**Kick-off: tethered underwater inspection vehicle (ROV) with gripper**

Harbour and pipeline inspection crews ask us for a vehicle that two people can carry to the water. It should look at piers, ship bottoms and flooded shafts, and pick up or move small objects. We expect to build 20 a year. It is a mid-priced product: cost matters, but a flooded hull costs the crew more than a dear seal.

**Use**
- Fresh and salt water, 0 to 30 °C, down to 300 m, sealed to IP68.
- Shifts of 12 hours without a recharge.
- Go in through a round 500 mm manhole and turn on the spot in a 0.9 m shaft.
- Weigh no more than 13 kg in air.

**Movement**
- Move along and turn about all three axes, and keep its attitude while the gripper works.
- Hold position in a 0.7 m/s current from any side, with 20 m of tether across the stream.
- Rise slowly by itself in fresh water, gripper empty, when the drives stop.

**Work**
- Grip objects up to 60 mm wide and carry 1 kg (weight in water).
- Survive 100 N at the gripper's tip, pushed back, up or down.
- Send full HD pictures, and look 50° left, right, up and down without turning the vehicle. The pilot must see the gripper at work.
- Bring its own light for dark, turbid water.
- Log depth, temperature, heading, acidity and radiation dose.

**Handling**
- Survive 300 N when hauled straight back by the tether, and 300 N when lifted by any one edge of its frame.
- Let a crew reach electronics and camera on the quay with hand tools, frame intact.

**Given interface**
- The surface station supplies 380 V DC and up to 1,200 W at the vehicle. It has the stop switch and insulation monitor.
- The floating tether is 5.5 mm thick: two power cores that also carry data, and one earth core.

Processes and suppliers are open.

---

**What the water and the crew ask for**

300 m is 3 MPa, and that settles everything dry. The 500 mm manhole limits the cross-section's diagonal, and the 0.9 m shaft limits the reach from the centre to 450 mm. The current sets the thrust. A box 404 long and 232 high, broadside at 0.7 m/s with a drag coefficient of 1.2, takes ½ × 1000 × 1.2 × 0.094 × 0.49 = 28 N. The tether adds 1.6 N per metre across the stream; 20 m is 32 N, of which the vehicle holds half. So I need 44 N sideways.

**Eight equal thrusters, all askew**

Six reversible thrusters can command six axes, but one failure loses one. With eight there are two usual layouts. Four level ones at 45° plus four upright ones, at 19 N each, give 54 N along and across and 76 N up. Instead I put one at each corner of a box, 99, 143 and 59 mm from the centre, and skew them all alike. Each nose points 0.47 sideways, 0.57 lengthwise and 0.67 vertically. Every thruster then helps on every axis: 71 N across, 87 N along, 102 N up. Any single one may fail and all six axes remain. If reverse thrust is only 70% of forward, 60 N is left across, still above 44 N.

The 19 N is an estimate. The annulus between the 70 mm duct and the 34 mm hub is 2,940 mm², so 19 N needs a jet of 2.5 m/s and 24 W. The motor gives 0.18 N m at 3,300 rpm, or 62 W.

Sealed motors would need eight rotating seals at 3 MPa. I flood the motors: potted stators, shafts in water-lubricated plastic bushes, and a PEEK thrust washer. The washer runs at 19 N / 49 mm² × 1.15 m/s = 0.45 MPa m/s.

**A round hull through a plastic frame**

A box would suit the boards, but a flat wall 100 mm wide and 8 mm thick reaches 3 × 100² / (2 × 8²) = 234 MPa, about the yield of 6061-T6. A 110 mm tube of the same alloy with a 4 mm wall does it lightly. At the seal seats the wall is 3.5 mm, and 3 × 110 / 7 = 47 MPa. Even a very long tube buckles only at 2 × 69,000 / 0.91 × (4/106)³ = 8.1 MPa.

The dome in front is a bought acrylic port. The stern cap takes every cable. Its plate, 14 mm thick over the opening, sees 1.25 × 3 × 48.5² / 14² = 45 MPa, about 90 where the ports leave half the metal. Inside, converter and speed controllers sit on an aluminium spreader, which a ball plunger presses onto the bore, so the sea cools them.

Two 12 mm HDPE end plates carry the frame. HDPE floats and does not corrode; aluminium plates would need more foam. They are routed in an X, which leaves the thrusters' flow open. Four 28 mm aluminium tubes with 1 mm walls and two HDPE decks join them. Over 30 K the decks grow about 1.4 mm more than aluminium, so only the stern flange is fixed lengthwise and the bow end slides in its plate.

Lifted at mid-span, one tube sees 300 × 380 / 4 = 28.5 N m, or 52 MPa. Each end puts 150 N on a pocket 28 wide and 2 deep, 2.7 MPa on the HDPE; lifted close to one end, 5.4. The tether pulls on a bent 3 mm stainless bracket, screwed through the plate into the stern flange. The eye stands 10 mm above the screws, which gives 300 × 10 / 34.5 = 87 MPa through their holes.

**A gripper that holds without power**

A motor on each jaw would need two seals and current to hold. I use one gear motor, a bronze nut and an M8 rod that slides out through a single X-ring; links turn its pull into grip. The thread locks itself. With friction of 0.15, 500 N on the rod takes 500 × 3.59 × tan 13° = 0.41 N m, against the motor's 0.6. The sea pushes the rod in with 147 N, which helps the grip and must be overcome on opening.

Part open, 500 N gives about 88 N at each tip. At a friction of 0.2 the pair holds 35 N, against 10 N for 1 kg; nearly shut, 64 N a tip still holds 26. The jaws are 10 mm acetal; 100 N up or down at the tip bends them to 26 MPa where they leave the head.

The same 100 N acts 174 mm ahead of the bow plate's inner face. A clamp there would alone have to take that moment in printed nylon, so a hanger 180 mm behind it carries the tail: 97 N there, 197 N at the plate. Pushed back, the M4 lock screw presses on the clamp with 100 / (4 × 10) = 2.5 MPa.

**Seeing**

Two small servos turn the camera 60° each way behind the dome. Shut, the jaw tips lie 29° below its axis, in full view. Two lamps stand 300 mm apart, so less light scatters back into the lens, and a lamp bar sits above the dome. Depth sensor and pH probe sit in the cap; the dosimeter sits inside, so it reads gamma and no beta.

**Making twenty**

Twenty vehicles need 160 thrusters a year, too few to pay for moulds in several shapes. Ducts, hubs, propellers, brackets and the fairing are printed in PA12, with 0.25 mm of play a side between printed faces. Only the hub's bearing tube is then machined, since the motor's air gap is 0.4 mm. The hull and the gripper's housing are turned 6061, anodised; plates, decks and foam are routed; the tether bracket, lamp arms and gripper links are laser cut. Motors, servos, converter, computer, modem, sensors, seals and cable fittings are bought.

**Cables and the way in**

Thirteen cables enter through potted fittings in the cap. Eight of them, from the bow thrusters, lamps and gripper, run along both faces of the decks. These and the rest are tied or clipped so that no slack reaches a propeller. There are no wet plugs: they would be dear and a common leak. The price is that changing a thruster means opening the hull.

The electronics are built on the stern flange, then the frame closes round it. The cap's cables are plugged in from above, and then tube and dome slide on through the bow plate. For service, three lock screws come out and two jack screws push dome and tube off as one, passing 2 mm under the lamp bar. Four screws free the fairing over the boards.

**Check against the brief**

- 300 m and IP68: stresses are well inside yield; to be tested under vacuum and pressure.
- 12 hours: met for supply, as there is no battery; bush and washer wear to be tested.
- Manhole: met, 347 by 232 mm, diagonal 417.
- 0.9 m shaft: met, about 760 mm swept with the tether's grip straight out behind.
- Mass: met by estimate. The budget is 10.5 kg; the fuller trim sum comes to 11.03 kg, against 13.
- All axes: met by layout; holding attitude to be tested.
- 0.7 m/s current: to be tested. More tether across the stream soon eats the margin. A quartering stream is worst: 36 + 16 = 52 N takes 37/71 + 37/87 = 95% of full thrust, but 70% reverse leaves 85%. If reverse proves that weak, the thrusters must grow.
- Rising by itself: to be tested. The sum leaves only one to two newtons, and trim weights in rows of holes settle it in a pool.
- Grip of 60 mm: met, 71 mm. Carrying 1 kg: grip and thrust suffice; to be tested.
- 100 N at the tip, 300 N haul: met by calculation. 300 N lift: met by calculation for the tubes along the sides; lifting by an end plate's edge is to be tested.
- Camera angles and full HD: met, 60° against 50°. Light: to be tested in turbid water.
- Logging: met for depth, temperature and acidity; radiation for gamma only, and the buyer is to be asked whether beta counts. Heading is to be tested, with the compass 100 mm from the two upper bow motors.
- Power: met only with a cap in software. Full thrust takes 81 A at 12 V, 972 W, or about 1,080 W at 90% efficiency. With all eight controllers at their current limit it would pass 1,200 W, so software must cap the sum.
- Tether: met. Its fitting takes 4 to 6 mm, a modem reads the data off the power cores, and the third core earths the hull.
- Access on the quay: met.
- 0 to 30 °C: the sliding bow end takes the frame's growth; cooling in warm water is to be tested.
- Salt water: to be tested. Anodising, a zinc anode and jointing compound guard the aluminium; stainless screws in aluminium remain a place to inspect.
- Cost: not costed.

The weakest point is stability. Buoyancy lies only 10 mm above weight, which rights the vehicle with about 1.1 N m, while 1 kg in the jaws tips it with 3.6. The thrusters can hold that, but if power fails with a load gripped, it hangs nose down and sinks until hauled in. This stays open: a release that opens the jaws without power isn't in the model yet, and the buyer must say whether the tether may catch the load.

design.py (build123d, millimetres) builds the pieces and their assembly, and ends with product, the parts list, where each made piece names the folder of its shop programs. Its other words: bodies: what moves as one, the first standing still; joins: how the copies of a body hold; joints: a tree, each at 0 in the pose drawn; stops: copies that meet at the end of a range; loops: pins that close a linkage; couples: gears, screws, belts and cables; cables: drawn only; order: each copy with the way it comes from, and how far; show: about six seconds of the product at work; yearly: how many are made in a year; spec: the ratings, loads, sizes and flows of such a product; drives: what moves each axis; tools: tool points with their payload; balances: it walks, flies, swims or balances. Part 1 of 4:

FILE: design.py
"""Tethered inspection ROV: eight vectored thrusters, a pan and tilt camera, three lamps and a two-jaw claw."""
import math

from build123d import *


SIDES = (1, -1)
UP = (Align.CENTER, Align.CENTER, Align.MIN)
DOWN = (Align.CENTER, Align.CENTER, Align.MAX)
CLEAR = {2: 2.4, 2.5: 2.9, 3: 3.4, 4: 4.5, 5: 5.5, 6: 6.6}  # clearance holes, ISO 273
PILOT = {2.2: 1.7, 2.9: 2.3, 4.2: 3.3}  # pilot holes of thread-forming screws
PITCH = {2: 0.4, 2.5: 0.45, 3: 0.5, 4: 0.7, 5: 0.8, 6: 1, 8: 1.25}


def polar(radius, angle):
    return radius * math.cos(math.radians(angle)), radius * math.sin(math.radians(angle))


# Frame. Outlines are corners (x, y, radius); turned profiles are corners (diameter, z, chamfer).
TUBE_X, TUBE_Z, TIP_R = 157.5, 100, 16
AXIS_Z = TUBE_Z + TIP_R
PLATE_Y, PLATE_T = 190, 12  # inner face, thickness
PLATE_OUT = PLATE_Y + PLATE_T
PLATE_QUARTER = [(32, 73, 70), (92, 40, 32), (135, 67, 40), (142, AXIS_Z, 15), (TUBE_X + TIP_R + 0.5, AXIS_Z, 15), (172, 50, 70)]
PLATE_WAIST = (124, 0, 20)
PLATE_CHIN = [(78, 78, 12), (85, 44, 12), (106, 48, 20)]
TUBE_D, TUBE_WALL = 28, 1  # wall
TUBE_POCKET, TUBE_SEAT = TUBE_D + 0.2, 2  # diameter and depth of the plate's pocket
TUBE_AT = [(x * TUBE_X, z * TUBE_Z) for x in SIDES for z in SIDES]
PLUG_L, PLUG_THREAD = 20, 13
PLUG_OUTSIDE = [(TUBE_D, 0, 0.5), (TUBE_D, TUBE_SEAT), (TUBE_D - 2 * TUBE_WALL - 0.3, TUBE_SEAT), (TUBE_D - 2 * TUBE_WALL - 0.3, PLUG_L, 1)]
CABLE_HOLE_D, CABLE_HOLES = 22, [(x * 81, z * 19) for x in SIDES for z in SIDES]  # a penetrator passes beside the other cables
DECK_X, DECK_T = 100, 12
DECK_INNER, DECK_END, DECK_STEP = 55.5, 70, 180  # clear of the hull and, either way round, of the stern collar
DECK_SCREWS_X, DECK_SCREW_DEEP = (77, 93), 23

# Outside cables. Each is held so close to the ducts that no slack between two holds reaches a propeller.
TETHER_D = 5.5
LEAD_D, CORD_D = 5.5, 4  # of the thrusters; of lamps and claw
LEAD_RUN, CORD_RUN = (65, (DECK_T + LEAD_D) / 2), (69.7, (DECK_T + CORD_D) / 2)  # (x, z) side by side on both faces of a deck
TIE_HOLE_D, TIE_HOLES_X, TIE_Y = 4.5, (61, 73), (112, 150)  # ties go through the decks, under the ducts
LEAD_AFT, CORD_AFT, TETHER_AFT, STERN_AFT = (77, 17), (81.7, 17.2), (80, 21.6), (85.3, 20.3)  # (x, z) behind the stern plate
BUNDLE_Y = 232  # there they are tied together in four bundles, the tether with the upper ones
TIE, SMALL_TIE = (3.6, 1.2, (4.6, 6.2, 6.4)), (2.5, 1, (3.6, 4.7, 5))  # width and thickness of the strap, and the head
BAR_CABLE_AT, BAR_CABLE_HOLE = (79, 26), 17  # the bar's cable and its penetrator pass the bow plate here
CLIP_R, CLIP_ANGLES, CLIP_W, CLIP_T, CLIP_REACH = 63.5, (45, 135), 10, 1.2, 10.5  # P-clips hold the tether's loops to the stern plate

# Fairing and floats
FAIRING_R, FAIRING_DROP, FAIRING_END = 92, 8, 187  # radius of the crown, its centre below the hull's axis
FAIRING_WALL = 2
FAIRING_FULL, FAIRING_BOW_R, FAIRING_STERN_R = (-90, 68), 90, 80
FAIRING_PLAN = [(31, -FAIRING_END), (31, -152), (52, -112), (96, -82), (96, 68), (34, 130), (34, FAIRING_END)]
CLEAT_Y, CLEAT_L, CLEAT_X, CLEAT_W, CLEAT_H, CLEAT_PITCH = -34, 48, 96, 8, 6, 38
LUG_L, LUG_H, LUG_X = 26, 3, 98  # the fairing's lug under each cleat
CHANNEL_X, CHANNEL_Z = 76, 20  # cable channel along hull and deck
FLOAT_CHANNEL_Z, FLOAT_CHANNEL_R, FLOAT_FOOT = 13, 6.5, DECK_T / 2 + 1  # amidships the floats close in on the cables and the deck
FLOAT_T, FLOAT_BORE, FLOAT_Y = 50, 112, (-80, -30, 20)
SLICE_T, SHOULDER_FLOAT, NECK_FLOAT = 25, (91, 116), (89.5, 80)  # slices (crown, width) that fill the fairing's tapers
SHOULDER_Y, NECK_Y = [(FLOAT_Y[0] - k * SLICE_T, FLOAT_Y[-1] + FLOAT_T + (k - 1) * SLICE_T) for k in (1, 2)]
BOW_FLOAT_W, STERN_FLOAT = 56, (83, 62)
BELLY, BELLY_X = (42, 81, 40), 60  # a slab under each side float behind the claw's hanger; a thicker one lies before it
SIDE_FLOAT_L, SIDE_FLOAT_H, WASHER_T = 204, 35, 1.6
FLOAT_SCREW_X, FLOAT_SCREW_Y = 91, 93
FLOAT_SLEEVE_D, FLOAT_SLEEVE_HOLE = 10, 10.2  # the screws clamp through sleeves, not through the foam
FLOAT_BAR_L, FLOAT_BAR_W, FLOAT_BAR_T = 198, 16, 6  # nut bar under each side float
# Trim: 11.03 kg displace 11.2 l, so it rises with 1.3 N in fresh water; it hangs level, with its weight 10 mm under its buoyancy.
# In sea water it takes four more weights, stacked on longer screws.
TRIM_SIDE, TRIM_L, TRIM_PITCH, TRIM_HOLES, TRIM_Y = 15, 38, 20, 8, (30, 70)  # weights in a row of M5 holes under each bar

# Pressure hull
HULL_D, HULL_HALF = 110, 182
HULL_PROUD = 3  # the stern flange alone holds the hull lengthwise: its bow slides in the plate as the plastic frame grows and shrinks
HULL_L = 2 * HULL_HALF + HULL_PROUD
HULL_BORE, HULL_SEAT, HULL_MOUTH, SPIGOT_L, LAND_L = 102, 103, 105, 27, 9  # the O-rings pass the lock screws' holes in the wide mouth
HULL_OUTSIDE = [(HULL_D, -HULL_L / 2, 0.5), (HULL_D, HULL_L / 2, 0.5)]
HULL_INSIDE = [(HULL_MOUTH, HULL_L / 2, 0.3), *[(d, HULL_L / 2 - deep) for d, deep in
    ((HULL_MOUTH, LAND_L + 0.5), (HULL_SEAT, LAND_L + 3), (HULL_SEAT, SPIGOT_L + 2), (HULL_BORE, SPIGOT_L + 4))]]
LOCK_ANGLES, LOCK_Z, LOCK_THREAD = (48, 132, 270), 5.5, 6.5  # radial screws on serrated washers lock the tube to each flange and earth it
RING_D, RING_T = 118, 12
COLLAR_D, COLLAR_T, FLANGE_BORE = 138, PLATE_Y - HULL_HALF, 84
FLANGE_FACE = PLATE_OUT - HULL_HALF
FLANGE_SPIGOT = [(HULL_SEAT - 0.1, -SPIGOT_L, 1), (HULL_SEAT - 0.1, -LAND_L), (HULL_MOUTH - 0.2, -LAND_L, 0.5), (HULL_MOUTH - 0.2, 0)]
STERN_FLANGE_OUTSIDE = [*FLANGE_SPIGOT, (COLLAR_D, 0, 0.5), (COLLAR_D, COLLAR_T, 0.5), (RING_D, COLLAR_T), (RING_D, FLANGE_FACE, 0.5)]
BOW_FLANGE_OUTSIDE = [*FLANGE_SPIGOT, (RING_D, 0, 0.5), (RING_D, FLANGE_FACE, 0.5)]  # it draws out through the bow plate with the tube
FLANGE_INSIDE = [(FLANGE_BORE, FLANGE_FACE, 0.5), (FLANGE_BORE, -SPIGOT_L, 0.5)]
NUT_ROOM_D, NUT_ROOM_Z = 93, FLANGE_FACE - 10  # for the penetrators' nuts
STERN_FLANGE_INSIDE = [(NUT_ROOM_D, FLANGE_FACE, 0.5), (NUT_ROOM_D, NUT_ROOM_Z), (FLANGE_BORE, NUT_ROOM_Z, 0.5), FLANGE_INSIDE[1]]
HULL_GROOVE_D, HULL_GROOVE_W, HULL_GROOVES = 98.2, 4, (-22, -15.5)  # for O-rings 98 x 3
FACE_GROOVE = (96, 2.8, 1.5)  # mean diameter, width and depth for the O-ring 94 x 2 under the dome's rim
CAP_GROOVE = (99, *FACE_GROOVE[1:])  # for the cap's O-ring 97 x 2
HULL_SCREW_R = 64.5
HULL_SCREWS = [polar(HULL_SCREW_R, a) for a in (0, 80, 100, 180, 225, 315)]  # at the stern
ANODE_AT, ANODE_D, ANODE_L = polar(HULL_SCREW_R, 250), 16, 14  # zinc on the stern collar guards the bare threads
JACK_HOLES = [(s * HULL_SCREW_R, 0) for s in SIDES]  # M5 screws in the dome ring's ears push on the bow plate and draw the hull off its seals
EAR_SPAN, EAR_W, EAR_T = 140, 16, 6
RING_SCREWS, RING_THREAD = [polar(54.5, 30 + 60 * k) for k in range(6)], 9
TRAY_POSTS, TRAY_POST_L = [(s * 45.5, 0) for s in SIDES], 20
FLANGE_EARTH, SPREADER_EARTH, LOCK_WASHER_T = (0, 46.5), (24, 150), 0.8  # earth screws
DOME_D, DOME_WALL, DOME_RIM = 90, 5, 102  # wall and rim
DOME_SEAT, DOME_SEAT_L = DOME_D - 2 * DOME_WALL, 6  # a lip in the bow flange lies under the dome's whole wall: 12 MPa at 30 bar
BOW_FLANGE_INSIDE = [(DOME_SEAT, FLANGE_FACE, 0.2), (DOME_SEAT, FLANGE_FACE - DOME_SEAT_L), (FLANGE_BORE, FLANGE_FACE - DOME_SEAT_L - 4),
    FLANGE_INSIDE[1]]
RING_OUTSIDE = [(RING_D, 0), (RING_D, RING_T, 1)]
RING_INSIDE = [(DOME_D + 2, RING_T, 1), (DOME_D + 2, DOME_WALL, 1), (DOME_RIM + 0.4, DOME_WALL), (DOME_RIM + 0.4, 0, 0.3)]
HEAD_ROOM, RING_SINK = 6, 3  # counterbores for M3 cap screws
CAP_SPIGOT = 2
CAP_OUTSIDE = [(NUT_ROOM_D - 0.2, -CAP_SPIGOT, 0.5), (NUT_ROOM_D - 0.2, 0), (RING_D, 0, 0.5), (RING_D, RING_T, 1)]
PORT_D = 10.2  # for M10 x 1 penetrators
PORTS = [polar(38, 90 + 360 / 11 * k) for k in range(11)] + [polar(17.5, 90 + 72 * k) for k in range(5)]  # a slotted tube spanner of 22 fits on each
PORT_HEAD, PORT_SHANK, PORT_BORE = 12, 20, 6.2
ANCHOR_T, ANCHOR_W, ANCHOR_Z, ANCHOR_REACH, ANCHOR_EYE, ANCHOR_HOLE = 3, 32, 75, 18, 9, 10
SHACKLE_L, SHACKLE_GAP, SHACKLE_WIRE, TETHER_HEADING = 32, 8, 4, 148
SHACKLE_SEAT = 2.9  # from the middle of the eye to the bow, which swivels in it to any side
SLEEVE_AT, SLEEVE_L, SLEEVE_D = 6.5, 28, 12  # from the shackle's pin
GRIP_D, GRIP_ENDS, GRIP_ASIDE = 8, (44, 124), 9  # the woven grip tightens on the tether as it is pulled
STROP_D, GRIP_EYE = 4, (SHACKLE_WIRE + 0.1, 3, 7)  # the eye's bore, thickness and width

# Thrusters: z runs from the duct's middle toward the nose, x toward the foot.
THRUSTER_X, THRUSTER_Y, THRUSTER_Z = 99, 143, 59
THRUSTER_TOE, THRUSTER_ROLL = 35, 35  # from the end plate; from upright
DUCT_R, DUCT_BORE_R, DUCT_HALF, DUCT_TAIL = 44, 35, 19, -26
DUCT_SECTION = [(DUCT_BORE_R, DUCT_TAIL, 1), (38.5, DUCT_TAIL, 1), (DUCT_R, -4, 90), (DUCT_R, DUCT_HALF, 2), (39.5, DUCT_HALF, 2.5), (DUCT_BORE_R, 9, 25)]
FOOT_X, FOOT_Z, FOOT_SIDE, FOOT_PITCH = 45, -4, 28, 19  # M3 on a 19 mm square
ARM_R, ARM_Z, ARM_FOOT, ARM_T, ARM_SEAT = 39.5, 13, 8, 4, 42
HUB_D, HUB_REAR, HUB_FRONT, NOSE_L, TAIL_L = 34, 6, 18, 28, 31
NOSE_SECTION = [(0, 0), (HUB_D / 2, 0), (HUB_D / 2, 15, 28), (6, NOSE_L, 9), (0, NOSE_L)]
TAIL_SECTION = [(0, 0), (HUB_D / 2, 0), (HUB_D / 2, 11, 30), (2, TAIL_L, 2.5), (0, TAIL_L)]
STEM_D, STEM_END, HUB_BOSS_D, HUB_BOSS_Z = 9, -10, 12.8, 19.5  # the bearing tube
STEM_SEAT = STEM_D - 0.05  # machined true with the bush seats
PRINT_PLAY = 0.25  # a side, between printed faces
BUSH_D, BUSH_L, BUSH_FLANGE, BUSH_T = 5.5, 6, 9.5, 0.75
LEAD_START, LEAD_LEAN, LEAD_Z = (8.5, 4.5), 16, 31.5
SADDLE_X, SADDLE_L, SADDLE_BRIDGE = 36, 7, 4  # the lead is tied to a saddle on one arm, which takes a snag off the windings
NOSE_SCREW_R, NOSE_SEAT = 11.5, 3
STATOR_D, STACK = 22, (-9, 3)
MAGNET_BORE, MAGNET_D = 22.8, 26.7
SHAFT_D, SHAFT_TOP, SHAFT_FLAT, SHAFT_FLAT_L = 4, 27, 0.4, 6
BELL_D, BELL_END, BELL_FLOOR, BELL_SCREW_R, BELL_VENT_D = 31, -16, -12, 9, 4
BELL_BACK = 23  # the wall round the magnets carries their flux; behind them the bell tapers to this diameter
BELL_OUTSIDE = [(BELL_BACK, BELL_END), (BELL_D, STACK[0]), (BELL_D, STACK[1])]
PROPELLER_BORE = [(BELL_BACK + 1, BELL_END), (BELL_D + 0.3, STACK[0] - 1), (BELL_D + 0.3, HUB_REAR)]  # clear of the bell's cone
BELL_INSIDE = [(MAGNET_D + 0.1, STACK[1]), (MAGNET_D + 0.1, STACK[0]), (25, STACK[0]), (25, BELL_FLOOR)]
THRUST_RING = (9, 1)  # washer between bell and bush
SHAFT_OUTSIDE = [(SHAFT_D + 0.02, BELL_END, 0.3), (SHAFT_D + 0.02, BELL_FLOOR), (SHAFT_D - 0.05, BELL_FLOOR),
    (SHAFT_D - 0.05, SHAFT_TOP, 0.3)]  # knurled in the bell
SHAFT_COLLAR_D, SHAFT_COLLAR_L, SHAFT_COLLAR_Z = 11, 6, 20.5
BLADES, BLADE_R, BLADE_Z, BLADE_PITCH = 3, 34, -7, 65  # count and pitch
BLADE_SECTIONS = [(13, 20, 2.8), (25, 28, 2.2), (35, 24, 1.6)]  # radius, chord, thickness
TAIL_SEAT, TAIL_SPIGOT, TAIL_CHANNEL = 5, 10, 3  # two channels fling water out, and so draw it through the motor
BRACKET_HOLES, BRACKET_EAR, BRACKET_END, BRACKET_WEB = [(32, s * 20) for s in SIDES], 9, 47, 3

# Lamps
LAMP_X, LAMP_D, LAMP_FACE, LAMP_L = 150, 40, 30, 38
LAMP_ARM_T, LAMP_ARM_W, LAMP_ARM_START = 4, 30, 71
LAMP_THREAD, LAMP_THREAD_Z, LAMP_ROOM, LAMP_FLOOR = 34, 20, 25, 22
LAMP_BOARD_THREAD, GLAND_HOLE, LAMP_ARM_HOLE = 6, 10, 14
LAMP_OUTSIDE = [(LAMP_D, 0, 0.5), (LAMP_D, LAMP_THREAD_Z, 0.5), (LAMP_THREAD, LAMP_THREAD_Z), (LAMP_THREAD, LAMP_FACE, 0.7)]
LAMP_RELIEF = (32.4, 2)
LAMP_GROOVE = (28.5, 2.1, 1.15)  # for an O-ring 27 x 1.5
LAMP_SCREWS, LAMP_BOARD_SCREWS = [(0, s * 13) for s in SIDES], [(s * 8.5, 0) for s in SIDES]
GLASS_D, GLASS_T, LAMP_WINDOW = 32, 5, 26
BEZEL_OUTSIDE = [(LAMP_D, LAMP_THREAD_Z + 1, 0.3), (LAMP_D, LAMP_L, 1)]
BEZEL_INSIDE = [(LAMP_WINDOW, LAMP_L, 1), (LAMP_WINDOW, LAMP_FACE + GLASS_T), (GLASS_D + 0.3, LAMP_FACE + GLASS_T), (GLASS_D + 0.3, LAMP_FACE + 3),
    (LAMP_THREAD, LAMP_FACE + 3), (LAMP_THREAD, LAMP_THREAD_Z + 1)]
GLAND_THREAD, GLAND_SHANK, GLAND_HEAD, GLAND_BORE = 8, 7, 10, 4.2  # M8 x 1 penetrators
BOARD_T, LAMP_BOARD_D = 1.6, 24
PAD_T = 0.5  # insulating, heat-conducting silicone under the LED boards
BAR_Y, BAR_Z, BAR_HALF, BAR_TUBE_D, BAR_TUBE_HALF = -215, 72, 56, 22, 36
BAR_BORE, BAR_CORE_HALF, BAR_FLAT_HALF, BAR_GROOVE = 16, 52, 26, (13.6, 2, 31)  # groove for O-rings 13.5 x 1.5
BAR_FLAT_Z, BAR_BOARD, BAR_SCREW_X, BAR_WAY_END = -1.5, (50, 13), 21, 25.5
BLOCK_D, BLOCK_START, BLOCK_SCREW, BLOCK_LUG_T = 26, 33, (66, 45), 8
BLOCK_HOLE = 14  # the gland passes, and water cools the core's ends
AIM_X, AIM_SEAT, AIM_THREAD = -44, 12, 9  # the screw that keeps the bar from turning

# Claw: z runs forward from the shoulder of the nose, y is up.
CLAW_Y, CLAW_DROP = -178, 82
CLAW_STEM_D, CLAW_STEM_L = 20, 82
CLAW_D, CLAW_BORE, CLAW_THREAD, CLAW_BODY = 36, 30, 32, (-206, -6)
CLAW_BODY_THREAD, CLAW_SPIGOT_THREAD, CLAW_SEAT_L, CLAW_BODY_BORE = 10, 8, 30, 29
CLAW_GROOVE_D, CLAW_GROOVE_W, CLAW_GROOVES, CLAW_RELIEF = 26.8, 2.7, (19, 25), (30.4, 2)  # for O-rings 26.5 x 2
CLAW_SPIGOT_D, CLAW_SPIGOT_END, NOSE_END, NOSE_FLOOR = 15, 96, -62, -15
NOSE_COLLAR, NOSE_FLATS, NOSE_SCREW_Z = 10, 24, 6  # flats and a screw hold the nose in the clamp, against roll and push
BEARING_Z, BEARING = -50, (12, 24, 6)  # 6901
MOUNT_D, MOTOR_Z, MOUNT_SLOT, MOUNT_SEAT, MOUNT_SCREW_Z = 28, -85, 7, -69, -56
ROD_D, ROD_SLIDE = 8, 7.9  # ground so that 0.06 of play is left in the pressed bushes
ROD_SEAL, SEAL_MOUTH, SEAL_SPIGOT = (10.9, 2.4), (12, 1.5), 2  # bored seat for an X-ring 7.65 x 1.78, its lead-in, and the spacer's spigot behind it
ROD_ENTRY, ROD_ENTRY_L, ROD_ENTRY_R = 15, 1.8, 2  # angle, front length and blend of the rod's lead-ins for the X-ring, ISO 3601-2
ROD_NECK = 7  # the rear lead-in rises from the clip groove's unloaded flank, at the least shaft that DIN 6799 6 takes
ROD_SEAL_Z = NOSE_FLOOR + SEAL_SPIGOT
ROD_BUSH, ROD_BUSH_Z = (10, 7), ROD_SEAL_Z + ROD_SEAL[1]  # plastic bushes in nose and head keep the steel rod off the aluminium
NOSE_TAIL = [(MOUNT_D + 0.6, NOSE_END, 0.5), (MOUNT_D + 0.6, CLAW_BODY[1] - CLAW_SEAT_L + 1)]
NOSE_OUTSIDE = [*NOSE_TAIL, (CLAW_BORE - 0.1, CLAW_BODY[1] - CLAW_SEAT_L + 2), (CLAW_BORE - 0.1, CLAW_BODY[1] - CLAW_SPIGOT_THREAD),
    (CLAW_THREAD, CLAW_BODY[1] - CLAW_SPIGOT_THREAD, 0.7), (CLAW_THREAD, CLAW_BODY[1]),
    (CLAW_D, CLAW_BODY[1], 0.3), (CLAW_D, NOSE_COLLAR, 1), (CLAW_STEM_D, NOSE_COLLAR), (CLAW_STEM_D, CLAW_STEM_L, 0.3),
    (CLAW_SPIGOT_D - 0.06, CLAW_STEM_L), (CLAW_SPIGOT_D - 0.06, CLAW_SPIGOT_END, 0.7)]
NOSE_INSIDE = [(ROD_D + 0.5, CLAW_SPIGOT_END), (ROD_D + 0.5, ROD_BUSH_Z + ROD_BUSH[1]), (ROD_BUSH[0], ROD_BUSH_Z + ROD_BUSH[1]), (ROD_BUSH[0], ROD_BUSH_Z),
    (ROD_SEAL[0], ROD_BUSH_Z), (ROD_SEAL[0], NOSE_FLOOR + SEAL_MOUTH[1]), (SEAL_MOUTH[0], NOSE_FLOOR), (BEARING[1], NOSE_FLOOR),
    (BEARING[1], NOSE_END, 0.5)]
SPACER_OUTSIDE = [(BEARING[1] - 0.1, BEARING_Z + BEARING[2], 0.3), (BEARING[1] - 0.1, NOSE_FLOOR, 0.7), (ROD_SEAL[0] - 0.1, NOSE_FLOOR),
    (ROD_SEAL[0] - 0.1, ROD_SEAL_Z)]
SPACER_FLOOR, SPACER_BORE = NOSE_FLOOR - 3, 21
BUFFER_D, BUFFER_T = 20, 3  # rubber takes the motor's momentum at the open end, so that the screw cannot wedge
SPACER_INSIDE = [(ROD_SLIDE + 0.3, ROD_SEAL_Z), (ROD_SLIDE + 0.3, SPACER_FLOOR), (SPACER_BORE, SPACER_FLOOR), (SPACER_BORE, BEARING_Z + BEARING[2])]
MOTOR_D, MOTOR_L, GEARBOX_L, MOTOR_BOSS, MOTOR_SHAFT, MOTOR_SHAFT_L, MOTOR_FLAT, MOTOR_PCD = 28, 80, 33, 16, 6, 16, 2.5, 22
MOUNT_OUTSIDE = [(MOUNT_D, MOTOR_Z, 0.3), (MOUNT_D, NOSE_END - 0.5, 0.3), (BEARING[1] - 0.06, NOSE_END - 0.5), (BEARING[1] - 0.06, BEARING_Z, 0.3)]
MOUNT_INSIDE = [(MOTOR_BOSS + 0.1, BEARING_Z, 2), (MOTOR_BOSS + 0.1, MOTOR_Z, 0.3)]  # it bears on the outer ring only
NUT_D, NUT_ENDS, NUT_THREAD_END, NUT_SCREW_Z, CLIP_GROOVE = 14.5, (-82, -41), -68, -76, (11.5, 1.1)  # groove DIN 471
NUT_OUTSIDE = [(NUT_D, NUT_ENDS[0], 0.5), (NUT_D, BEARING_Z), (BEARING[0] + 0.01, BEARING_Z), (BEARING[0] + 0.01, NUT_ENDS[1], 0.5)]
ROD_END, ROD_THREAD_L, ROD_SHOULDER, ROD_STUD = -58.5, 26.5, 112, (6, 11)
ROD_SHUT, ROD_OPEN, GUIDE_W = -5.8, 8.6, 3.2  # the jaws meet; the rod's clip meets the buffer; the slot for the guide screws
GUIDE_FLANK = 3.3  # from the rod's axis; beyond it the slot's mouths are chamfered
ROD_CLIP = (6, 12, 0.7)  # groove, outside and thickness, DIN 6799
HEAD_T, HEAD_FRONT, HEAD_SCREW_Z, HEAD_FORK_X, HEAD_FORK_W = 22, 104, 89, 14, 10.4
HEAD_SOCKET, CLAW_HOLE_D, KEY_HOLE_D, SUNK_HEAD_D = CLAW_SPIGOT_END - CLAW_STEM_L + 0.5, CLAW_STEM_D + 2, 4.5, 6.8
JAW_T, JAW_PIVOT, JAW_KNUCKLE, LINK_PIVOT, LINK_ELBOW = 10, (26, 96), (39, 168), (8, 118), (27, 126)
HEAD_HALF = [(14, CLAW_STEM_L, 10), (35, 88, 6), (35, HEAD_FRONT, 6)]
JAW_OUTLINE = [(18, 88, 7), (33, 88, 7), (48, 135, 60), (51, 172, 14), (19.5, 186, 1), (18, 179, 2), (27, 162, 20), (22, 134, 60)]
CROSSHEAD = (28, 12)
LINK_T, LINK_W, PIN_D, PIN_HEAD, PIN_GROOVE = 3, 8, 4, (7, 1.5), (3.2, 0.65)  # groove DIN 6799
CLAMP_D, CLAMP_T, CLAMP_END, CLAMP_SCREWS, CLAMP_BOLT_Z = 45, 10, -38, [(s * 44, 16) for s in SIDES], -26
# A hanger across the float bars carries the claw's tail, 180 behind the clamp, and takes its pitch. The claw slides in it as the frame grows.
HANGER_Y, HANGER_T, HANGER_END, HANGER_HOLE, HANGER_RIM = -10, 12, 14, CLAW_D + 0.4, 9
WIDE_WASHER, HANGER_WASHER = (5.3, 15, 1), (5.3, 10, 1)  # under the clamp's through bolts and the hanger's screws

# Electronics, about the hull's axis
SPREADER_R, SPREADER_TOP, SPREADER_W, SPREADER_Y = HULL_BORE / 2 - 0.05, -36, 64, (-135, HULL_HALF - SPIGOT_L)  # its end props the tray against the stern flange
SPREADER_LEAD = (1, 6)  # depth and length of the lead-in at its nose
LEAK_Z, STERN_LEAK_Z = -46, -38.8  # a probe on each end face; the rear one stands in the stern flange, under the penetrators
CONVERTER, CONVERTER_Y, CONVERTER_HOLES = (36, 95, 10), -82, [(x * 13, y * 43) for x in SIDES for y in SIDES]
ESC, ESC_AT = (14, 28, 6), [(x, y) for y in (58, 100) for x in (-22.5, -7.5, 7.5, 22.5)]
POWER_BOARD, POWER_Y, POWER_HOLES = (64, 66), 8, [(x * 22, y) for x in SIDES for y in (8, -16)]
POWER_IN, POWER_AUX, POWER_SIGNALS = [(s * 9, -26) for s in SIDES], [(-28, -28), (-22, -28)], (0, 5)  # on the power board
ESC_PADS, ESC_PAD_ROWS, COMMAND_SPREAD = [x + (-3.75 if y < 80 else 3.75) for x, y in ESC_AT], (24.5, 29.5, 11), 0.55  # plus, minus and command
POST_LOW, POST_HIGH, STANDOFF_D, STANDOFF_L = 5, 20, 4.2, 8
POWER_Z = SPREADER_TOP + POST_LOW
TRAY_Z, TRAY_T, TRAY_HALF, TRAY_EAR, TRAY_EAR_TOP = POWER_Z + BOARD_T + POST_HIGH, 2, 49.5, 9.5, 5.5
TRAY_FRONT, TRAY_REAR, TRAY_BACK = -151, 118, HULL_HALF - SPIGOT_L - TRAY_POST_L
TRAY_WINDOWS, TRAY_WINDOW = [(0, -44), (0, 28)], (36, 10)
BOARDS_Z = TRAY_Z + STANDOFF_L
# A ball plunger on a pillar bears on the hull's crown with 20 N; the tray gives, and the spreader lies on the bored wall
PILLAR_D, PILLAR_Y, PILLAR_L, PILLAR_THREADS = 12, 16.5, 54, (12, 17)  # M6 below, M8 above
PLUNGER_D, PLUNGER_L, PLUNGER_BALL, PLUNGER_OUT = 8, 16, 4.5, 1  # the ball is pressed in 0.5 of its 1.5
COMPUTER, COMPUTER_Y, COMPUTER_HOLES = (56, 85), -97, [(x * 24.5, y) for x in SIDES for y in (-39, 19)]  # holes 49 x 58
COMPUTER_PARTS = [(-18, 33, 16, 19, 13.5), (0, 34, 13, 17, 16), (18, 34, 13, 17, 16), (-4, -12, 15, 15, 7), (-24.5, -10, 5, 50, 8.5),
    (16, -3, 20, 4, 5.5)]
MODEM, MODEM_AT, MODEM_HOLES = (34, 40), (0, -10), [(s * 13, s * 16) for s in SIDES]
DOSIMETER, DOSIMETER_AT, DOSIMETER_HOLES = (16, 50), (-36, -12), [(0, s * 21) for s in SIDES]
FUSE, FUSE_AT, FUSE_HOLES = (14, 50), (36, -12), DOSIMETER_HOLES
CHOKE, CHOKE_AT, CHOKE_HOLES = FUSE, (37.5, -72), FUSE_HOLES
GROMMET_AT, GROMMET_HOLE, GROMMET = (38, -110), 12, (8, 16, 2)  # the converter's supply passes the tray here; bore, flange and its thickness
# The thrusters' sockets stand in a rack behind the tray, open from above
SOCKET, SOCKET_Y, SOCKET_Z, SOCKET_PITCH, PLUG_OUT, PLUG_NOSE = (5.4, 18, 13.8), 118, -22, 9, 8, (3.8, 7, 12.2)
SOCKET_X = [(k - 3.5) * SOCKET_PITCH for k in range(8)]
RACK_Y, RACK_WALL, RACK_FOOT, RACK_SCREWS = (123, 131), 2, 3, [(s * 27, 141) for s in SIDES]
CONTROL_BOARD, CONTROL_Y, CONTROL_HOLES = (78, 80), 76, [(x * 35, y * 36) for x in SIDES for y in SIDES]
BULKHEAD_D, BULKHEAD_T, BULKHEAD_SCREWS = HULL_BORE - 0.8, 5, [(s * 36, -145) for s in SIDES]
COMPASS, COMPASS_Z, COMPASS_HOLES = (24, 11), 40, [(s * 9, 0) for s in SIDES]  # high on the bulkhead, far from the thrusters' currents
GIMBAL_Y = -PLATE_OUT - HULL_PROUD - DOME_WALL
SERVO, SERVO_AXIS, SERVO_UP, SERVO_EAR, SERVO_HOLES = (20, 8.6, 16), 5, 4, 1.2, [(7.5, 0), (-17.5, 0)]
SERVO_COLLAR, SPLINE_D, SPLINE_TOP, SOCKET_D, SOCKET_DEEP, SOCKET_FLOOR = 7, 3.9, 10, 3.8, 2.5, 1.5  # the spline's teeth bite into the socket
PAN_Z, TILT_X, SHELF_T, SHELF_W, YOKE_T = -26.5, 20.5, 5, 16, 4
CAMERA_SIDE, CAMERA_FRONT, CAMERA_BACK, LENS, CAMERA_HOLES = 14, -4, 8, (10, 8), (-4, 4)


def outline(corners):
    """A polygon whose corners (x, y, radius) are rounded."""
    with BuildSketch(mode=Mode.PRIVATE) as sketch:
        Polygon(*[corner[:2] for corner in corners], align=None)
        for x, y, *radius in corners:
            if radius:
                fillet(sketch.vertices().sort_by_distance((x, y, 0))[0], radius[0])
    return sketch.sketch


def both_sides(half):
    return [*half, *[(-x, *rest) for x, *rest in reversed(half)]]


def chamfered(corners, side=-1):
    """Corners (diameter, z, chamfer) as points (diameter, z); the end faces run toward the axis (side -1) or away from it."""
    path = [(corners[0][0] + side, corners[0][1]), *corners, (corners[-1][0] + side, corners[-1][1])]
    points = []
    for before, (d, z, *size), after in zip(path, path[1:], path[2:]):
        for other in (before, after) if size else ():
            run = math.hypot((other[0] - d) / 2, other[1] - z)
            points.append((d + (other[0] - d) * size[0] / run, z + (other[1] - z) * size[0] / run))
        if not size:
            points.append((d, z))
    return points


def half_section(outside, inside=None):
    """The half section of a turned piece, in the XZ plane."""
    points = chamfered(outside) + (chamfered(inside, 1) if inside else [(0, outside[-1][1]), (0, outside[0][1])])
    with BuildSketch(Plane.XZ, mode=Mode.PRIVATE) as sketch:
        Polygon(*[(d / 2, z) for d, z in points], align=None)
    return sketch.sketch


def band(inner, outer, start, end):
    """The half section of a plain ring or groove."""
    return half_section([(outer, start), (outer, end)], [(inner, end), (inner, start)])


def wrapped(rounds, thick=0):
    """What a strap so thick encloses when it is drawn tight round these circles (x, z, diameter), in the XZ plane."""
    with BuildSketch(Plane.XZ, mode=Mode.PRIVATE) as sketch:
        for x, z, d in rounds:
            with Locations((x, z)):
                Circle(d / 2 + thick)
        make_hull()
    return sketch.sketch


def facing(point, axis, x=None):
    return Location(Plane(origin=point, x_dir=x, z_dir=axis))


# Where a bracket stands on its plate, and the thruster on the bracket
TOE_COS, TOE_SIN = polar(1, THRUSTER_TOE)
ROLL_COS, ROLL_SIN = polar(1, THRUSTER_ROLL)
ON_BRACKET = facing((0, 0, PLATE_Y - THRUSTER_Y), (-TOE_COS, 0, -TOE_SIN), (TOE_SIN, 0, -TOE_COS))
FOOT = facing((FOOT_X, 0, FOOT_Z), (1, 0, 0), (0, 0, 1))
FOOT_HOLES = [(x * FOOT_PITCH / 2, y * FOOT_PITCH / 2) for x in SIDES for y in SIDES]
PLATE_BRACKET_HOLES = [(x * (THRUSTER_X + u * ROLL_SIN + v * ROLL_COS), z * (THRUSTER_Z - u * ROLL_COS + v * ROLL_SIN)) for x in SIDES for z in SIDES for u,
    v in BRACKET_HOLES]
PLATE_DECK_HOLES = [(s * x, 0) for s in SIDES for x in DECK_SCREWS_X]
PLATE_CLAMP_HOLES = [(x, y - CLAW_DROP) for x, y in CLAMP_SCREWS]
PLATE_BLOCK_HOLES = [(s * BLOCK_SCREW[0], BLOCK_SCREW[1]) for s in SIDES]
BOW_CABLE_HOLE = (-BAR_CABLE_AT[0], BAR_CABLE_AT[1])  # as seen from inside
PLATE_CLIP_HOLES = [polar(CLIP_R + CLIP_REACH, angle) for angle in CLIP_ANGLES]
PLATE_BORE = RING_D + 0.4
CLEAT_HOLES = [(CLEAT_X, CLEAT_Y + s * CLEAT_PITCH / 2) for s in SIDES]
FLOAT_HOLES = [(FLOAT_SCREW_X, s * FLOAT_SCREW_Y) for s in SIDES]
SPREADER_HOLES = [(x, y + CONVERTER_Y) for x, y in CONVERTER_HOLES] + [(x, y + POWER_Y) for x, y in POWER_HOLES] + RACK_SCREWS
MODULE_POSTS = [(x + at[0], y + at[1]) for at, holes in (((0, COMPUTER_Y), COMPUTER_HOLES), (MODEM_AT, MODEM_HOLES), (DOSIMETER_AT, DOSIMETER_HOLES),
    (FUSE_AT, FUSE_HOLES), (CHOKE_AT, CHOKE_HOLES)) for x, y in holes]
CONTROL_POSTS = [(x, y + CONTROL_Y) for x, y in CONTROL_HOLES]
POWER_POSTS = [(x, y + POWER_Y) for x, y in POWER_HOLES]


# ---------------------------------------------------------------- frame

def end_plate(lower):
    half = [*PLATE_QUARTER, PLATE_WAIST, *[(x, -y, r) for x, y, r in reversed(lower)]]
    with BuildPart(mode=Mode.PRIVATE) as plate:
        extrude(outline(both_sides(half)), PLATE_T, dir=(0, 0, 1))
        with Locations((0, 0, PLATE_T)):
            Hole(PLATE_BORE / 2)
            with Locations(*TUBE_AT):
                CounterBoreHole(CLEAR[6] / 2, TUBE_POCKET / 2, TUBE_SEAT)
            with Locations(*PLATE_BRACKET_HOLES, *PLATE_DECK_HOLES):
                Hole(CLEAR[4] / 2)
    return plate.part


def make_bow_plate():
    with BuildPart() as plate:
        add(end_plate(PLATE_CHIN + PLATE_QUARTER[2:]))
        with Locations((0, -CLAW_DROP)):
            Hole(CLAW_HOLE_D / 2)
        with Locations(BOW_CABLE_HOLE):
            Hole(BAR_CABLE_HOLE / 2)
        with Locations(*PLATE_CLAMP_HOLES):
            Hole(CLEAR[5] / 2)
        with Locations(*PLATE_BLOCK_HOLES):
            Hole(CLEAR[4] / 2)
    return plate.part


def make_stern_plate():
    with BuildPart() as plate:
        add(end_plate(PLATE_QUARTER))
        with Locations(*CABLE_HOLES):
            Hole(CABLE_HOLE_D / 2)
        with Locations(*HULL_SCREWS):
            Hole(CLEAR[4] / 2)
        with Locations(*PLATE_CLIP_HOLES):
            Hole(PILOT[4.2] / 2)
    return plate.part


def make_corner_tube():
    with BuildPart() as tube:
        Cylinder(TUBE_D / 2, 2 * PLATE_Y)
        Hole(TUBE_D / 2 - TUBE_WALL)
    return tube.part


def make_tube_plug():
    with BuildPart() as plug:
        revolve(half_section(PLUG_OUTSIDE), Axis.Z)
        with Locations(Rot(180, 0, 0)):
            Hole(3, PLUG_THREAD)  # blind, so that the tube stays dry and floats
    return plug.part


DECK_CLEAT_HOLES = [(x, s * y) for x, y in CLEAT_HOLES for s in SIDES]  # both ways round, so that one deck serves both sides
DECK_TIE_HOLES = [(x, s * y) for x in TIE_HOLES_X for y in TIE_Y for s in SIDES]
DECK_END_HOLES = [facing((x, s * PLATE_Y, 0), (0, s, 0)) for x in DECK_SCREWS_X for s in SIDES]


def make_deck():
    half = [(DECK_X, PLATE_Y), (DECK_END, PLATE_Y), (DECK_END, DECK_STEP - 1, 5), (DECK_INNER, DECK_STEP - 1, 2)]
    with BuildPart() as deck:
        extrude(outline([*half, *[(x, -y, *r) for x, y, *r in reversed(half)]]), DECK_T / 2, both=True)
        with Locations(*FLOAT_HOLES):
            Hole(CLEAR[6] / 2)
        with Locations(*DECK_CLEAT_HOLES):
            Hole(PILOT[2.9] / 2)
        with Locations(*DECK_TIE_HOLES):
            Hole(TIE_HOLE_D / 2)
        with Locations(*DECK_END_HOLES):
            Hole(PILOT[4.2] / 2, DECK_SCREW_DEEP)
    return deck.part


def fairing_body(wall):
    """The crown, turned about a lengthwise axis, trimmed round the thrusters and clear of the decks."""
    bow, stern = FAIRING_FULL
    with BuildPart(mode=Mode.PRIVATE) as body:
        with BuildSketch(Plane.XY.offset(-FAIRING_DROP)):
            with BuildLine():
                middle = Line((FAIRING_R - wall, bow), (FAIRING_R - wall, stern))
                TangentArc(middle @ 1, (FAIRING_STERN_R - wall, FAIRING_END + 2), tangent=(0, 1))
                TangentArc(middle @ 0, (FAIRING_BOW_R - wall, -FAIRING_END - 2), tangent=(0, -1))
                Polyline((FAIRING_STERN_R - wall, FAIRING_END + 2), (0, FAIRING_END + 2), (0, -FAIRING_END - 2), (FAIRING_BOW_R - wall, -FAIRING_END - 2))
            make_face()
        revolve(axis=Axis((0, 0, -FAIRING_DROP), (0, -1, 0)), revolution_arc=180)
        with BuildSketch(Plane.XY.offset(DECK_T / 2 - wall)):
            Polygon(*both_sides(FAIRING_PLAN), align=None)
            if wall:
                offset(amount=-wall, kind=Kind.INTERSECTION)
        extrude(amount=FAIRING_R, dir=(0, 0, 1), mode=Mode.INTERSECT)
    return body.part


def make_fairing():
    with BuildPart() as fairing:
        add(fairing_body(0))
        add(fairing_body(FAIRING_WALL), mode=Mode.SUBTRACT)
        Cylinder(FLOAT_BORE / 2, 2 * PLATE_Y, rotation=(90, 0, 0), mode=Mode.SUBTRACT)
        for s, flange_d in zip(SIDES, (COLLAR_D, RING_D)):
            with Locations(facing((0, s * DECK_STEP, 0), (0, s, 0))):
                Cylinder(flange_d / 2 + 0.5, PLATE_T, align=UP, mode=Mode.SUBTRACT)
        Box(2 * CHANNEL_X, 2 * PLATE_Y, 2 * CHANNEL_Z, mode=Mode.SUBTRACT)
        with Locations(*[(s * (LUG_X + FAIRING_R - 2.5) / 2, CLEAT_Y, DECK_T / 2) for s in SIDES]):
            Box(LUG_X - FAIRING_R + 2.5, LUG_L, LUG_H, align=UP)
    return fairing.part


def make_cleat():
    with BuildPart() as cleat:
        with BuildSketch():
            RectangleRounded(CLEAT_W, CLEAT_L, 3)
        extrude(amount=CLEAT_H)
        fillet(cleat.edges().group_by(Axis.Z)[-1], 0.8)
        Box(2 * CLEAT_W, LUG_L + 0.6, LUG_H, align=UP, mode=Mode.SUBTRACT)
        with GridLocations(0, CLEAT_PITCH, 1, 2):
            Hole(1.6)
    return cleat.part


def float_block(crown, wide, thick=FLOAT_T, foot=CHANNEL_Z):
    """Foam between the hull and the fairing's crown."""
    with BuildPart(mode=Mode.PRIVATE) as block:
        with BuildSketch() as section:
            with Locations((0, -FAIRING_DROP)):
                Circle(crown - FAIRING_WALL - 0.05)
            with Locations((0, foot)):
                Rectangle(wide, FAIRING_R, align=(Align.CENTER, Align.MIN), mode=Mode.INTERSECT)
            Circle(FLOAT_BORE / 2, mode=Mode.SUBTRACT)
            RectangleRounded(2 * CHANNEL_X, 2 * FLOAT_CHANNEL_Z, FLOAT_CHANNEL_R, mode=Mode.SUBTRACT)
            fillet(section.vertices().group_by(Axis.Y)[0], 2)
        extrude(amount=thick)
    return block.part


def make_top_float():
    return float_block(FAIRING_R, 2 * FAIRING_R, foot=FLOAT_FOOT)


def make_shoulder_float():
    return float_block(*SHOULDER_FLOAT, SLICE_T)


def make_neck_float():
    return float_block(*NECK_FLOAT, SLICE_T)


def make_stern_float():
    return float_block(*STERN_FLOAT)


def make_bow_float():
    return float_block(FAIRING_BOW_R, BOW_FLOAT_W)


def make_side_float():
    with BuildPart() as block:
        with BuildSketch(Plane.XY.offset(-DECK_T / 2)):
            with Locations(((DECK_X + FLOAT_BORE / 2) / 2, 0)):
                RectangleRounded(DECK_X - FLOAT_BORE / 2, SIDE_FLOAT_L, 5)
        extrude(amount=-SIDE_FLOAT_H)
        Box(2 * CHANNEL_X, 2 * PLATE_Y, 2 * FLOAT_CHANNEL_Z, mode=Mode.SUBTRACT)
        with Locations(*FLOAT_HOLES):
            Hole(FLOAT_SLEEVE_HOLE / 2)
    return block.part


def slab(thick):
    with BuildPart(mode=Mode.PRIVATE) as block:
        with BuildSketch():
            RectangleRounded(*BELLY[:2], 5)
        extrude(amount=thick)
    return block.part


def make_belly_float():
    return slab(BELLY[2])


def make_chest_float():
    return slab(FLOAT_T)


TRIM_ROW = [(0, (k - (TRIM_HOLES - 1) / 2) * TRIM_PITCH) for k in range(TRIM_HOLES)]


def make_float_bar():
    with BuildPart() as bar:
        Box(FLOAT_BAR_W, FLOAT_BAR_L, FLOAT_BAR_T)
        with GridLocations(0, 2 * FLOAT_SCREW_Y, 1, 2):
            Hole(3)
        with Locations(*TRIM_ROW):
            Hole(2.5)
    return bar.part


def make_trim_weight():
    with BuildPart() as weight:
        Box(TRIM_SIDE, TRIM_L, TRIM_SIDE, align=UP)
        Hole(CLEAR[5] / 2)
    return weight.part


ANCHOR_BEND = ANCHOR_Z - 2 * ANCHOR_T  # where the tab begins to bend


def anchor_foot():
    with BuildSketch(mode=Mode.PRIVATE) as foot:
        with Locations((0, ANCHOR_BEND)):
            Rectangle(ANCHOR_W, ANCHOR_W / 2, align=(Align.CENTER, Align.MAX))
        Circle(RING_D / 2 + 0.5, mode=Mode.SUBTRACT)
        fillet(foot.vertices().group_by(Axis.Y)[0], 1.5)
    return foot.sketch


def anchor_tab():
    """From the end of the bend, along y, to the eye."""
    reach = ANCHOR_REACH - 2 * ANCHOR_T
    apex = reach + 2 * ANCHOR_EYE  # the flanks close at 60 degrees
    shoulder = apex - ANCHOR_W / 2 * math.tan(math.radians(60))
    with BuildSketch(mode=Mode.PRIVATE) as tab:
        add(outline([(ANCHOR_W / 2, 0), (ANCHOR_W / 2, shoulder, 3), (0, apex, ANCHOR_EYE), (-ANCHOR_W / 2, shoulder, 3), (-ANCHOR_W / 2, 0)]))
        with Locations((0, reach)):
            Circle(ANCHOR_HOLE / 2, mode=Mode.SUBTRACT)
    return tab.sketch


def make_tether_bracket():
    with BuildPart() as bracket:
        extrude(anchor_foot(), ANCHOR_T, dir=(0, 0, 1))
        revolve(bracket.faces().sort_by(Axis.Y)[-1], Axis((0, ANCHOR_BEND, 2 * ANCHOR_T), (1, 0, 0)), 90)
        with BuildSketch(Plane((0, ANCHOR_Z, 2 * ANCHOR_T), x_dir=(1, 0, 0), z_dir=(0, -1, 0))):
            add(anchor_tab())
        extrude(amount=ANCHOR_T, dir=(0, -1, 0))
        with Locations(*HULL_SCREWS[1:3]):
            Hole(CLEAR[4] / 2)
    return bracket.part


# ---------------------------------------------------------------- hull

def lock_places(d, z):
    return [Rot(0, 0, angle) * facing((d / 2, 0, z), (1, 0, 0)) for angle in LOCK_ANGLES]


TUBE_LOCK_HOLES = [place for s in SIDES for place in lock_places(HULL_D, s * (HULL_L / 2 - LOCK_Z))]
FLANGE_LOCK_HOLES = lock_places(FLANGE_SPIGOT[-1][0], -LOCK_Z)

def make_hull_tube():
    with BuildPart() as tube:
        revolve(half_section(HULL_OUTSIDE, HULL_INSIDE + [(d, -z, *size) for d, z, *size in reversed(HULL_INSIDE)]), Axis.Z)
        with Locations(*TUBE_LOCK_HOLES):
            Hole(CLEAR[3] / 2, HULL_D - HULL_MOUTH)
    return tube.part


def hull_flange(outside, inside, face_groove):
    mean, wide, deep = face_groove
    with BuildPart(mode=Mode.PRIVATE) as flange:
        revolve(half_section(outside, inside), Axis.Z)
        for z in HULL_GROOVES:
            revolve(band(HULL_GROOVE_D, HULL_D, z - HULL_GROOVE_W / 2, z + HULL_GROOVE_W / 2), Axis.Z, mode=Mode.SUBTRACT)
        revolve(band(mean - wide, mean + wide, FLANGE_FACE - deep, FLANGE_FACE), Axis.Z, mode=Mode.SUBTRACT)
        with Locations(*[(x, y, FLANGE_FACE) for x, y in RING_SCREWS]):
            Hole(1.5, RING_THREAD)
        with Locations(*FLANGE_LOCK_HOLES):
            Hole(1.5, LOCK_THREAD)  # blind, on the wet side of the seals
    return flange.part


def make_bow_flange():
    return hull_flange(BOW_FLANGE_OUTSIDE, BOW_FLANGE_INSIDE, FACE_GROOVE)


FLANGE_INNER_HOLES = [facing((x, y, -SPIGOT_L), (0, 0, -1)) for x, y in (*TRAY_POSTS, FLANGE_EARTH)]


def make_stern_flange():
    with BuildPart() as flange:
        add(hull_flange(STERN_FLANGE_OUTSIDE, STERN_FLANGE_INSIDE, CAP_GROOVE))
        with Locations(*HULL_SCREWS, ANODE_AT):
            Hole(2)
        with Locations(*FLANGE_INNER_HOLES):
            Hole(1.5, RING_THREAD)
    return flange.part


def ring_with_ears():
    with BuildSketch(mode=Mode.PRIVATE) as plan:
        Circle(RING_D / 2)
        RectangleRounded(EAR_SPAN, EAR_W, 2)
        fillet([corner for corner in plan.vertices() if abs(abs(corner.Y) - EAR_W / 2) < 0.1 and abs(corner.X) < RING_D / 2], 7)
    return plan.sketch


def make_dome_ring():
    with BuildPart() as ring:
        with BuildSketch():
            add(ring_with_ears())
            Circle(RING_D / 2 - 1, mode=Mode.SUBTRACT)
            with Locations(*JACK_HOLES):
                Circle(2.5, mode=Mode.SUBTRACT)
        extrude(amount=EAR_T)
        revolve(half_section(RING_OUTSIDE, RING_INSIDE), Axis.Z)
        with Locations(*[(x, y, RING_T) for x, y in RING_SCREWS]):
            CounterBoreHole(CLEAR[3] / 2, HEAD_ROOM / 2, RING_SINK)
    return ring.part


def make_stern_cap():
    with BuildPart() as cap:
        revolve(half_section(CAP_OUTSIDE), Axis.Z)
        with Locations(*[(x, y, RING_T) for x, y in RING_SCREWS]):
            CounterBoreHole(CLEAR[3] / 2, HEAD_ROOM / 2, RING_SINK)
        with Locations(*PORTS):
            Hole(PORT_D / 2)
    return cap.part


# ---------------------------------------------------------------- thruster

ARM_SCREWS = [Rot(0, 0, 90 * k) * facing((ARM_SEAT, 0, ARM_Z), (1, 0, 0)) for k in range(4)]
NOSE_SCREWS = [(0, s * NOSE_SCREW_R) for s in SIDES]
BELL_SCREWS = [(s * BELL_SCREW_R, 0) for s in SIDES]
BELL_VENTS = [(0, s * BELL_SCREW_R) for s in SIDES]
LEAD_WAY = facing((LEAD_START[0], 0, LEAD_START[1]), (polar(1, LEAD_LEAN)[1], 0, polar(1, LEAD_LEAN)[0]))
SADDLE = facing((SADDLE_X, 0, LEAD_Z), (0, 0, 1), (0, 1, 0))  # y runs along the lead
SADDLE_BUNDLE = [(0, 0, LEAD_D), (0, -SADDLE_BRIDGE, LEAD_D)]


def make_duct():
    with BuildPart() as duct:
        revolve(Plane.XZ * outline(DUCT_SECTION), Axis.Z)
        with BuildSketch(Plane(FOOT)):
            RectangleRounded(FOOT_SIDE, FOOT_SIDE, 4)
        extrude(amount=DUCT_BORE_R + 0.5 - FOOT_X)
        with Locations(FOOT):
            with Locations(*FOOT_HOLES):
                Hole(2, 7)  # for heat-set inserts
        with Locations((0, 0, ARM_Z - ARM_FOOT / 2)):
            for turn in (0, 90):
                Box(2 * (ARM_R + PRINT_PLAY), ARM_FOOT + 2 * PRINT_PLAY, DUCT_HALF, rotation=(0, 0, turn), align=UP, mode=Mode.SUBTRACT)
        with Locations(*ARM_SCREWS):
            Cylinder(2.4, 4, align=UP, mode=Mode.SUBTRACT)
            Hole(1.25, 4)
    return duct.part


def make_thruster_base():
    with BuildPart() as base:
        revolve(half_section([(STEM_SEAT, STEM_END, 0.3), (STEM_SEAT, STACK[1]), (STEM_D + 2, STACK[1]), (STEM_D + 2, HUB_REAR), (HUB_D, HUB_REAR),
            (HUB_D, HUB_FRONT),
                              (HUB_BOSS_D, HUB_FRONT), (HUB_BOSS_D, HUB_BOSS_Z, 0.3)]), Axis.Z)
        with BuildPart(mode=Mode.PRIVATE) as arm:
            for x, z, chord in ((HUB_D / 2 - 1, (HUB_REAR + HUB_FRONT) / 2, 11), (DUCT_BORE_R - 1, ARM_Z, 7)):
                with BuildSketch(Plane((x, 0, z), x_dir=(0, 0, 1), z_dir=(1, 0, 0))):
                    SlotOverall(chord, ARM_T)
            loft()
            with Locations((ARM_R, 0, ARM_Z)):
                Box(ARM_R - DUCT_BORE_R + 1.5, ARM_FOOT, ARM_FOOT, align=(Align.MAX, Align.CENTER, Align.CENTER))
        with PolarLocations(0, 4):
            add(arm.part)
        with Locations((SADDLE_X, 0, ARM_Z + ARM_FOOT / 2)):
            Box(SADDLE_L, LEAD_D, LEAD_Z - LEAD_D / 2 - ARM_Z - ARM_FOOT / 2, align=UP)
        with BuildSketch(Plane.YZ.offset(SADDLE_X)):  # the channel for the tie
            with Locations((0, LEAD_Z - SADDLE_BRIDGE)):
                Circle(LEAD_D / 2 + SMALL_TIE[1] + 2 * PRINT_PLAY)
                Circle(LEAD_D / 2 - 0.05, mode=Mode.SUBTRACT)
        extrude(amount=SMALL_TIE[0] / 2 + PRINT_PLAY, both=True, mode=Mode.SUBTRACT)
        Hole(BUSH_D / 2)
        with Locations(*ARM_SCREWS):
            Hole(PILOT[2.2] / 2, 10.5)
        with Locations(*[(x, y, HUB_FRONT) for x, y in NOSE_SCREWS]):
            Hole(PILOT[2.2] / 2, 8)
        with Locations(LEAD_WAY):
            Cylinder(LEAD_D / 2 + 0.2, HUB_FRONT, align=UP, mode=Mode.SUBTRACT)
    return base.part


def make_nose_cone():
    with BuildPart() as nose:
        revolve(Plane.XZ * outline(NOSE_SECTION), Axis.Z)
        Cylinder(HUB_BOSS_D / 2 + PRINT_PLAY, SHAFT_TOP - HUB_FRONT + 2, align=UP, mode=Mode.SUBTRACT)
        with Locations((LEAD_START[0] + 0.5, 0, 0)):
            Box(HUB_D, LEAD_D + 0.6, LEAD_Z - HUB_FRONT + 1, align=(Align.MIN, Align.CENTER, Align.MIN), mode=Mode.SUBTRACT)
        with Locations(*[(x, y, NOSE_L) for x, y in NOSE_SCREWS]):
            CounterBoreHole(1.25, 2.4, NOSE_L - NOSE_SEAT)
    return nose.part


def make_tail_cone():
    with BuildPart() as tail:
        revolve(Plane.XZ * outline(TAIL_SECTION), Axis.Z)
        Cylinder(TAIL_SPIGOT / 2, 2, align=DOWN)
        with PolarLocations(BELL_SCREW_R - BELL_VENT_D / 2, 2, 90):
            Box(HUB_D / 2, BELL_VENT_D, TAIL_CHANNEL, align=(Align.MIN, Align.CENTER, Align.MIN), mode=Mode.SUBTRACT)
        with Locations(*[(x, y, TAIL_L) for x, y in BELL_SCREWS]):
            CounterBoreHole(CLEAR[2.5] / 2, 2.5, TAIL_L - TAIL_SEAT)
    return tail.part


def make_right_propeller():
    with BuildPart() as propeller:
        with BuildPart(mode=Mode.PRIVATE) as blade:
            for radius, chord, thick in BLADE_SECTIONS:
                with BuildSketch(Plane((radius, 0, BLADE_Z), x_dir=(0, 1, 0), z_dir=(1, 0, 0))):
                    SlotOverall(chord, thick, rotation=math.degrees(math.atan2(BLADE_PITCH, 2 * math.pi * radius)))
            loft()
            Cylinder(BLADE_R, 2 * DUCT_HALF, rotation=(0, 0, 180), mode=Mode.INTERSECT)
        with Locations((0, 0, -DUCT_HALF)):
            Cylinder(HUB_D / 2, DUCT_HALF + HUB_REAR - 1, rotation=(0, 0, 60), align=UP)
        with PolarLocations(0, BLADES):
            add(blade.part)
        revolve(half_section(PROPELLER_BORE), Axis.Z, mode=Mode.SUBTRACT)
        Hole(TAIL_SPIGOT / 2 + PRINT_PLAY)
        with Locations(*BELL_SCREWS):
            Hole(CLEAR[2.5] / 2)
        with Locations(*BELL_VENTS):
            Hole(BELL_VENT_D / 2)
    return propeller.part


def make_left_propeller():
    with BuildPart() as propeller:
        add(mirror(make_right_propeller(), Plane.XZ, mode=Mode.PRIVATE))
    return propeller.part


def make_rotor_bell():
    with BuildPart() as bell:
        revolve(half_section(BELL_OUTSIDE, [*BELL_INSIDE, (SHAFT_D, BELL_FLOOR), (SHAFT_D, BELL_END)]), Axis.Z)
        with Locations(*BELL_SCREWS):
            Hole(1.25)
        with Locations(*BELL_VENTS):
            Hole(BELL_VENT_D / 2)
    return bell.part


def make_rotor_shaft():
    with BuildPart() as shaft:
        revolve(half_section(SHAFT_OUTSIDE), Axis.Z)
        with Locations((SHAFT_D / 2 - SHAFT_FLAT, 0, SHAFT_TOP)):
            Box(SHAFT_D, SHAFT_D, SHAFT_FLAT_L, align=(Align.MIN, Align.CENTER, Align.MAX), mode=Mode.SUBTRACT)
    return shaft.part


SHAFT_COLLAR_OUTSIDE = [(SHAFT_COLLAR_D, 0, 0.3), (SHAFT_COLLAR_D, SHAFT_COLLAR_L, 0.3)]


def make_shaft_collar():
    with BuildPart() as collar:
        revolve(half_section(SHAFT_COLLAR_OUTSIDE), Axis.Z)
        Hole(SHAFT_D / 2)
        with Locations(facing((SHAFT_COLLAR_D / 2, 0, SHAFT_COLLAR_L / 2), (1, 0, 0))):
            Hole(1.5, SHAFT_COLLAR_D / 2)
    return collar.part


def make_thruster_bracket():
    seat = Plane(ON_BRACKET * FOOT)
    thin, thick = (seat.from_local_coords((s * FOOT_SIDE / 2, 0, 0)) for s in SIDES)
    with BuildPart() as bracket:
        with BuildSketch(Plane.XZ):
            Polygon((thin.X, 0), (BRACKET_END, 0), (BRACKET_END, BRACKET_EAR + 2), (thick.X, thick.Z), (thin.X, thin.Z), align=None)
        extrude(amount=FOOT_SIDE / 2, both=True)
        with BuildSketch():
            SlotCenterPoint((BRACKET_HOLES[0][0], 0), BRACKET_HOLES[0], 12)
        extrude(amount=BRACKET_EAR)
        with Locations(*BRACKET_HOLES):
            Hole(2.5)  # for heat-set inserts
        with Locations(seat.offset(2 * FOOT_SIDE)):
            with Locations(*FOOT_HOLES):
                CounterBoreHole(CLEAR[3] / 2, 3, 2 * FOOT_SIDE - BRACKET_WEB, depth=2 * FOOT_SIDE + 1)
    return bracket.part


# ---------------------------------------------------------------- lamps

def make_lamp_housing():
    mean, wide, deep = LAMP_GROOVE
    with BuildPart() as housing:
        revolve(half_section(LAMP_OUTSIDE, [(LAMP_ROOM, LAMP_FACE), (LAMP_ROOM, LAMP_FLOOR), (GLAND_THREAD - 1, LAMP_FLOOR), (GLAND_THREAD - 1, GLAND_HOLE),
            (GLAND_THREAD, GLAND_HOLE), (GLAND_THREAD, 0)]), Axis.Z)
        revolve(band(LAMP_RELIEF[0], LAMP_D, LAMP_THREAD_Z, LAMP_THREAD_Z + LAMP_RELIEF[1]), Axis.Z, mode=Mode.SUBTRACT)
        revolve(band(mean - wide, mean + wide, LAMP_FACE - deep, LAMP_FACE), Axis.Z, mode=Mode.SUBTRACT)
        with Locations(*[facing((x, y, 0), (0, 0, -1)) for x, y in LAMP_SCREWS]):
            Hole(1.5, RING_THREAD)
        with Locations(*[(x, y, LAMP_FLOOR) for x, y in LAMP_BOARD_SCREWS]):
            Hole(1, LAMP_BOARD_THREAD)
    return housing.part


def make_lamp_bezel():
    with BuildPart() as bezel:
        revolve(half_section(BEZEL_OUTSIDE, BEZEL_INSIDE), Axis.Z)
    return bezel.part
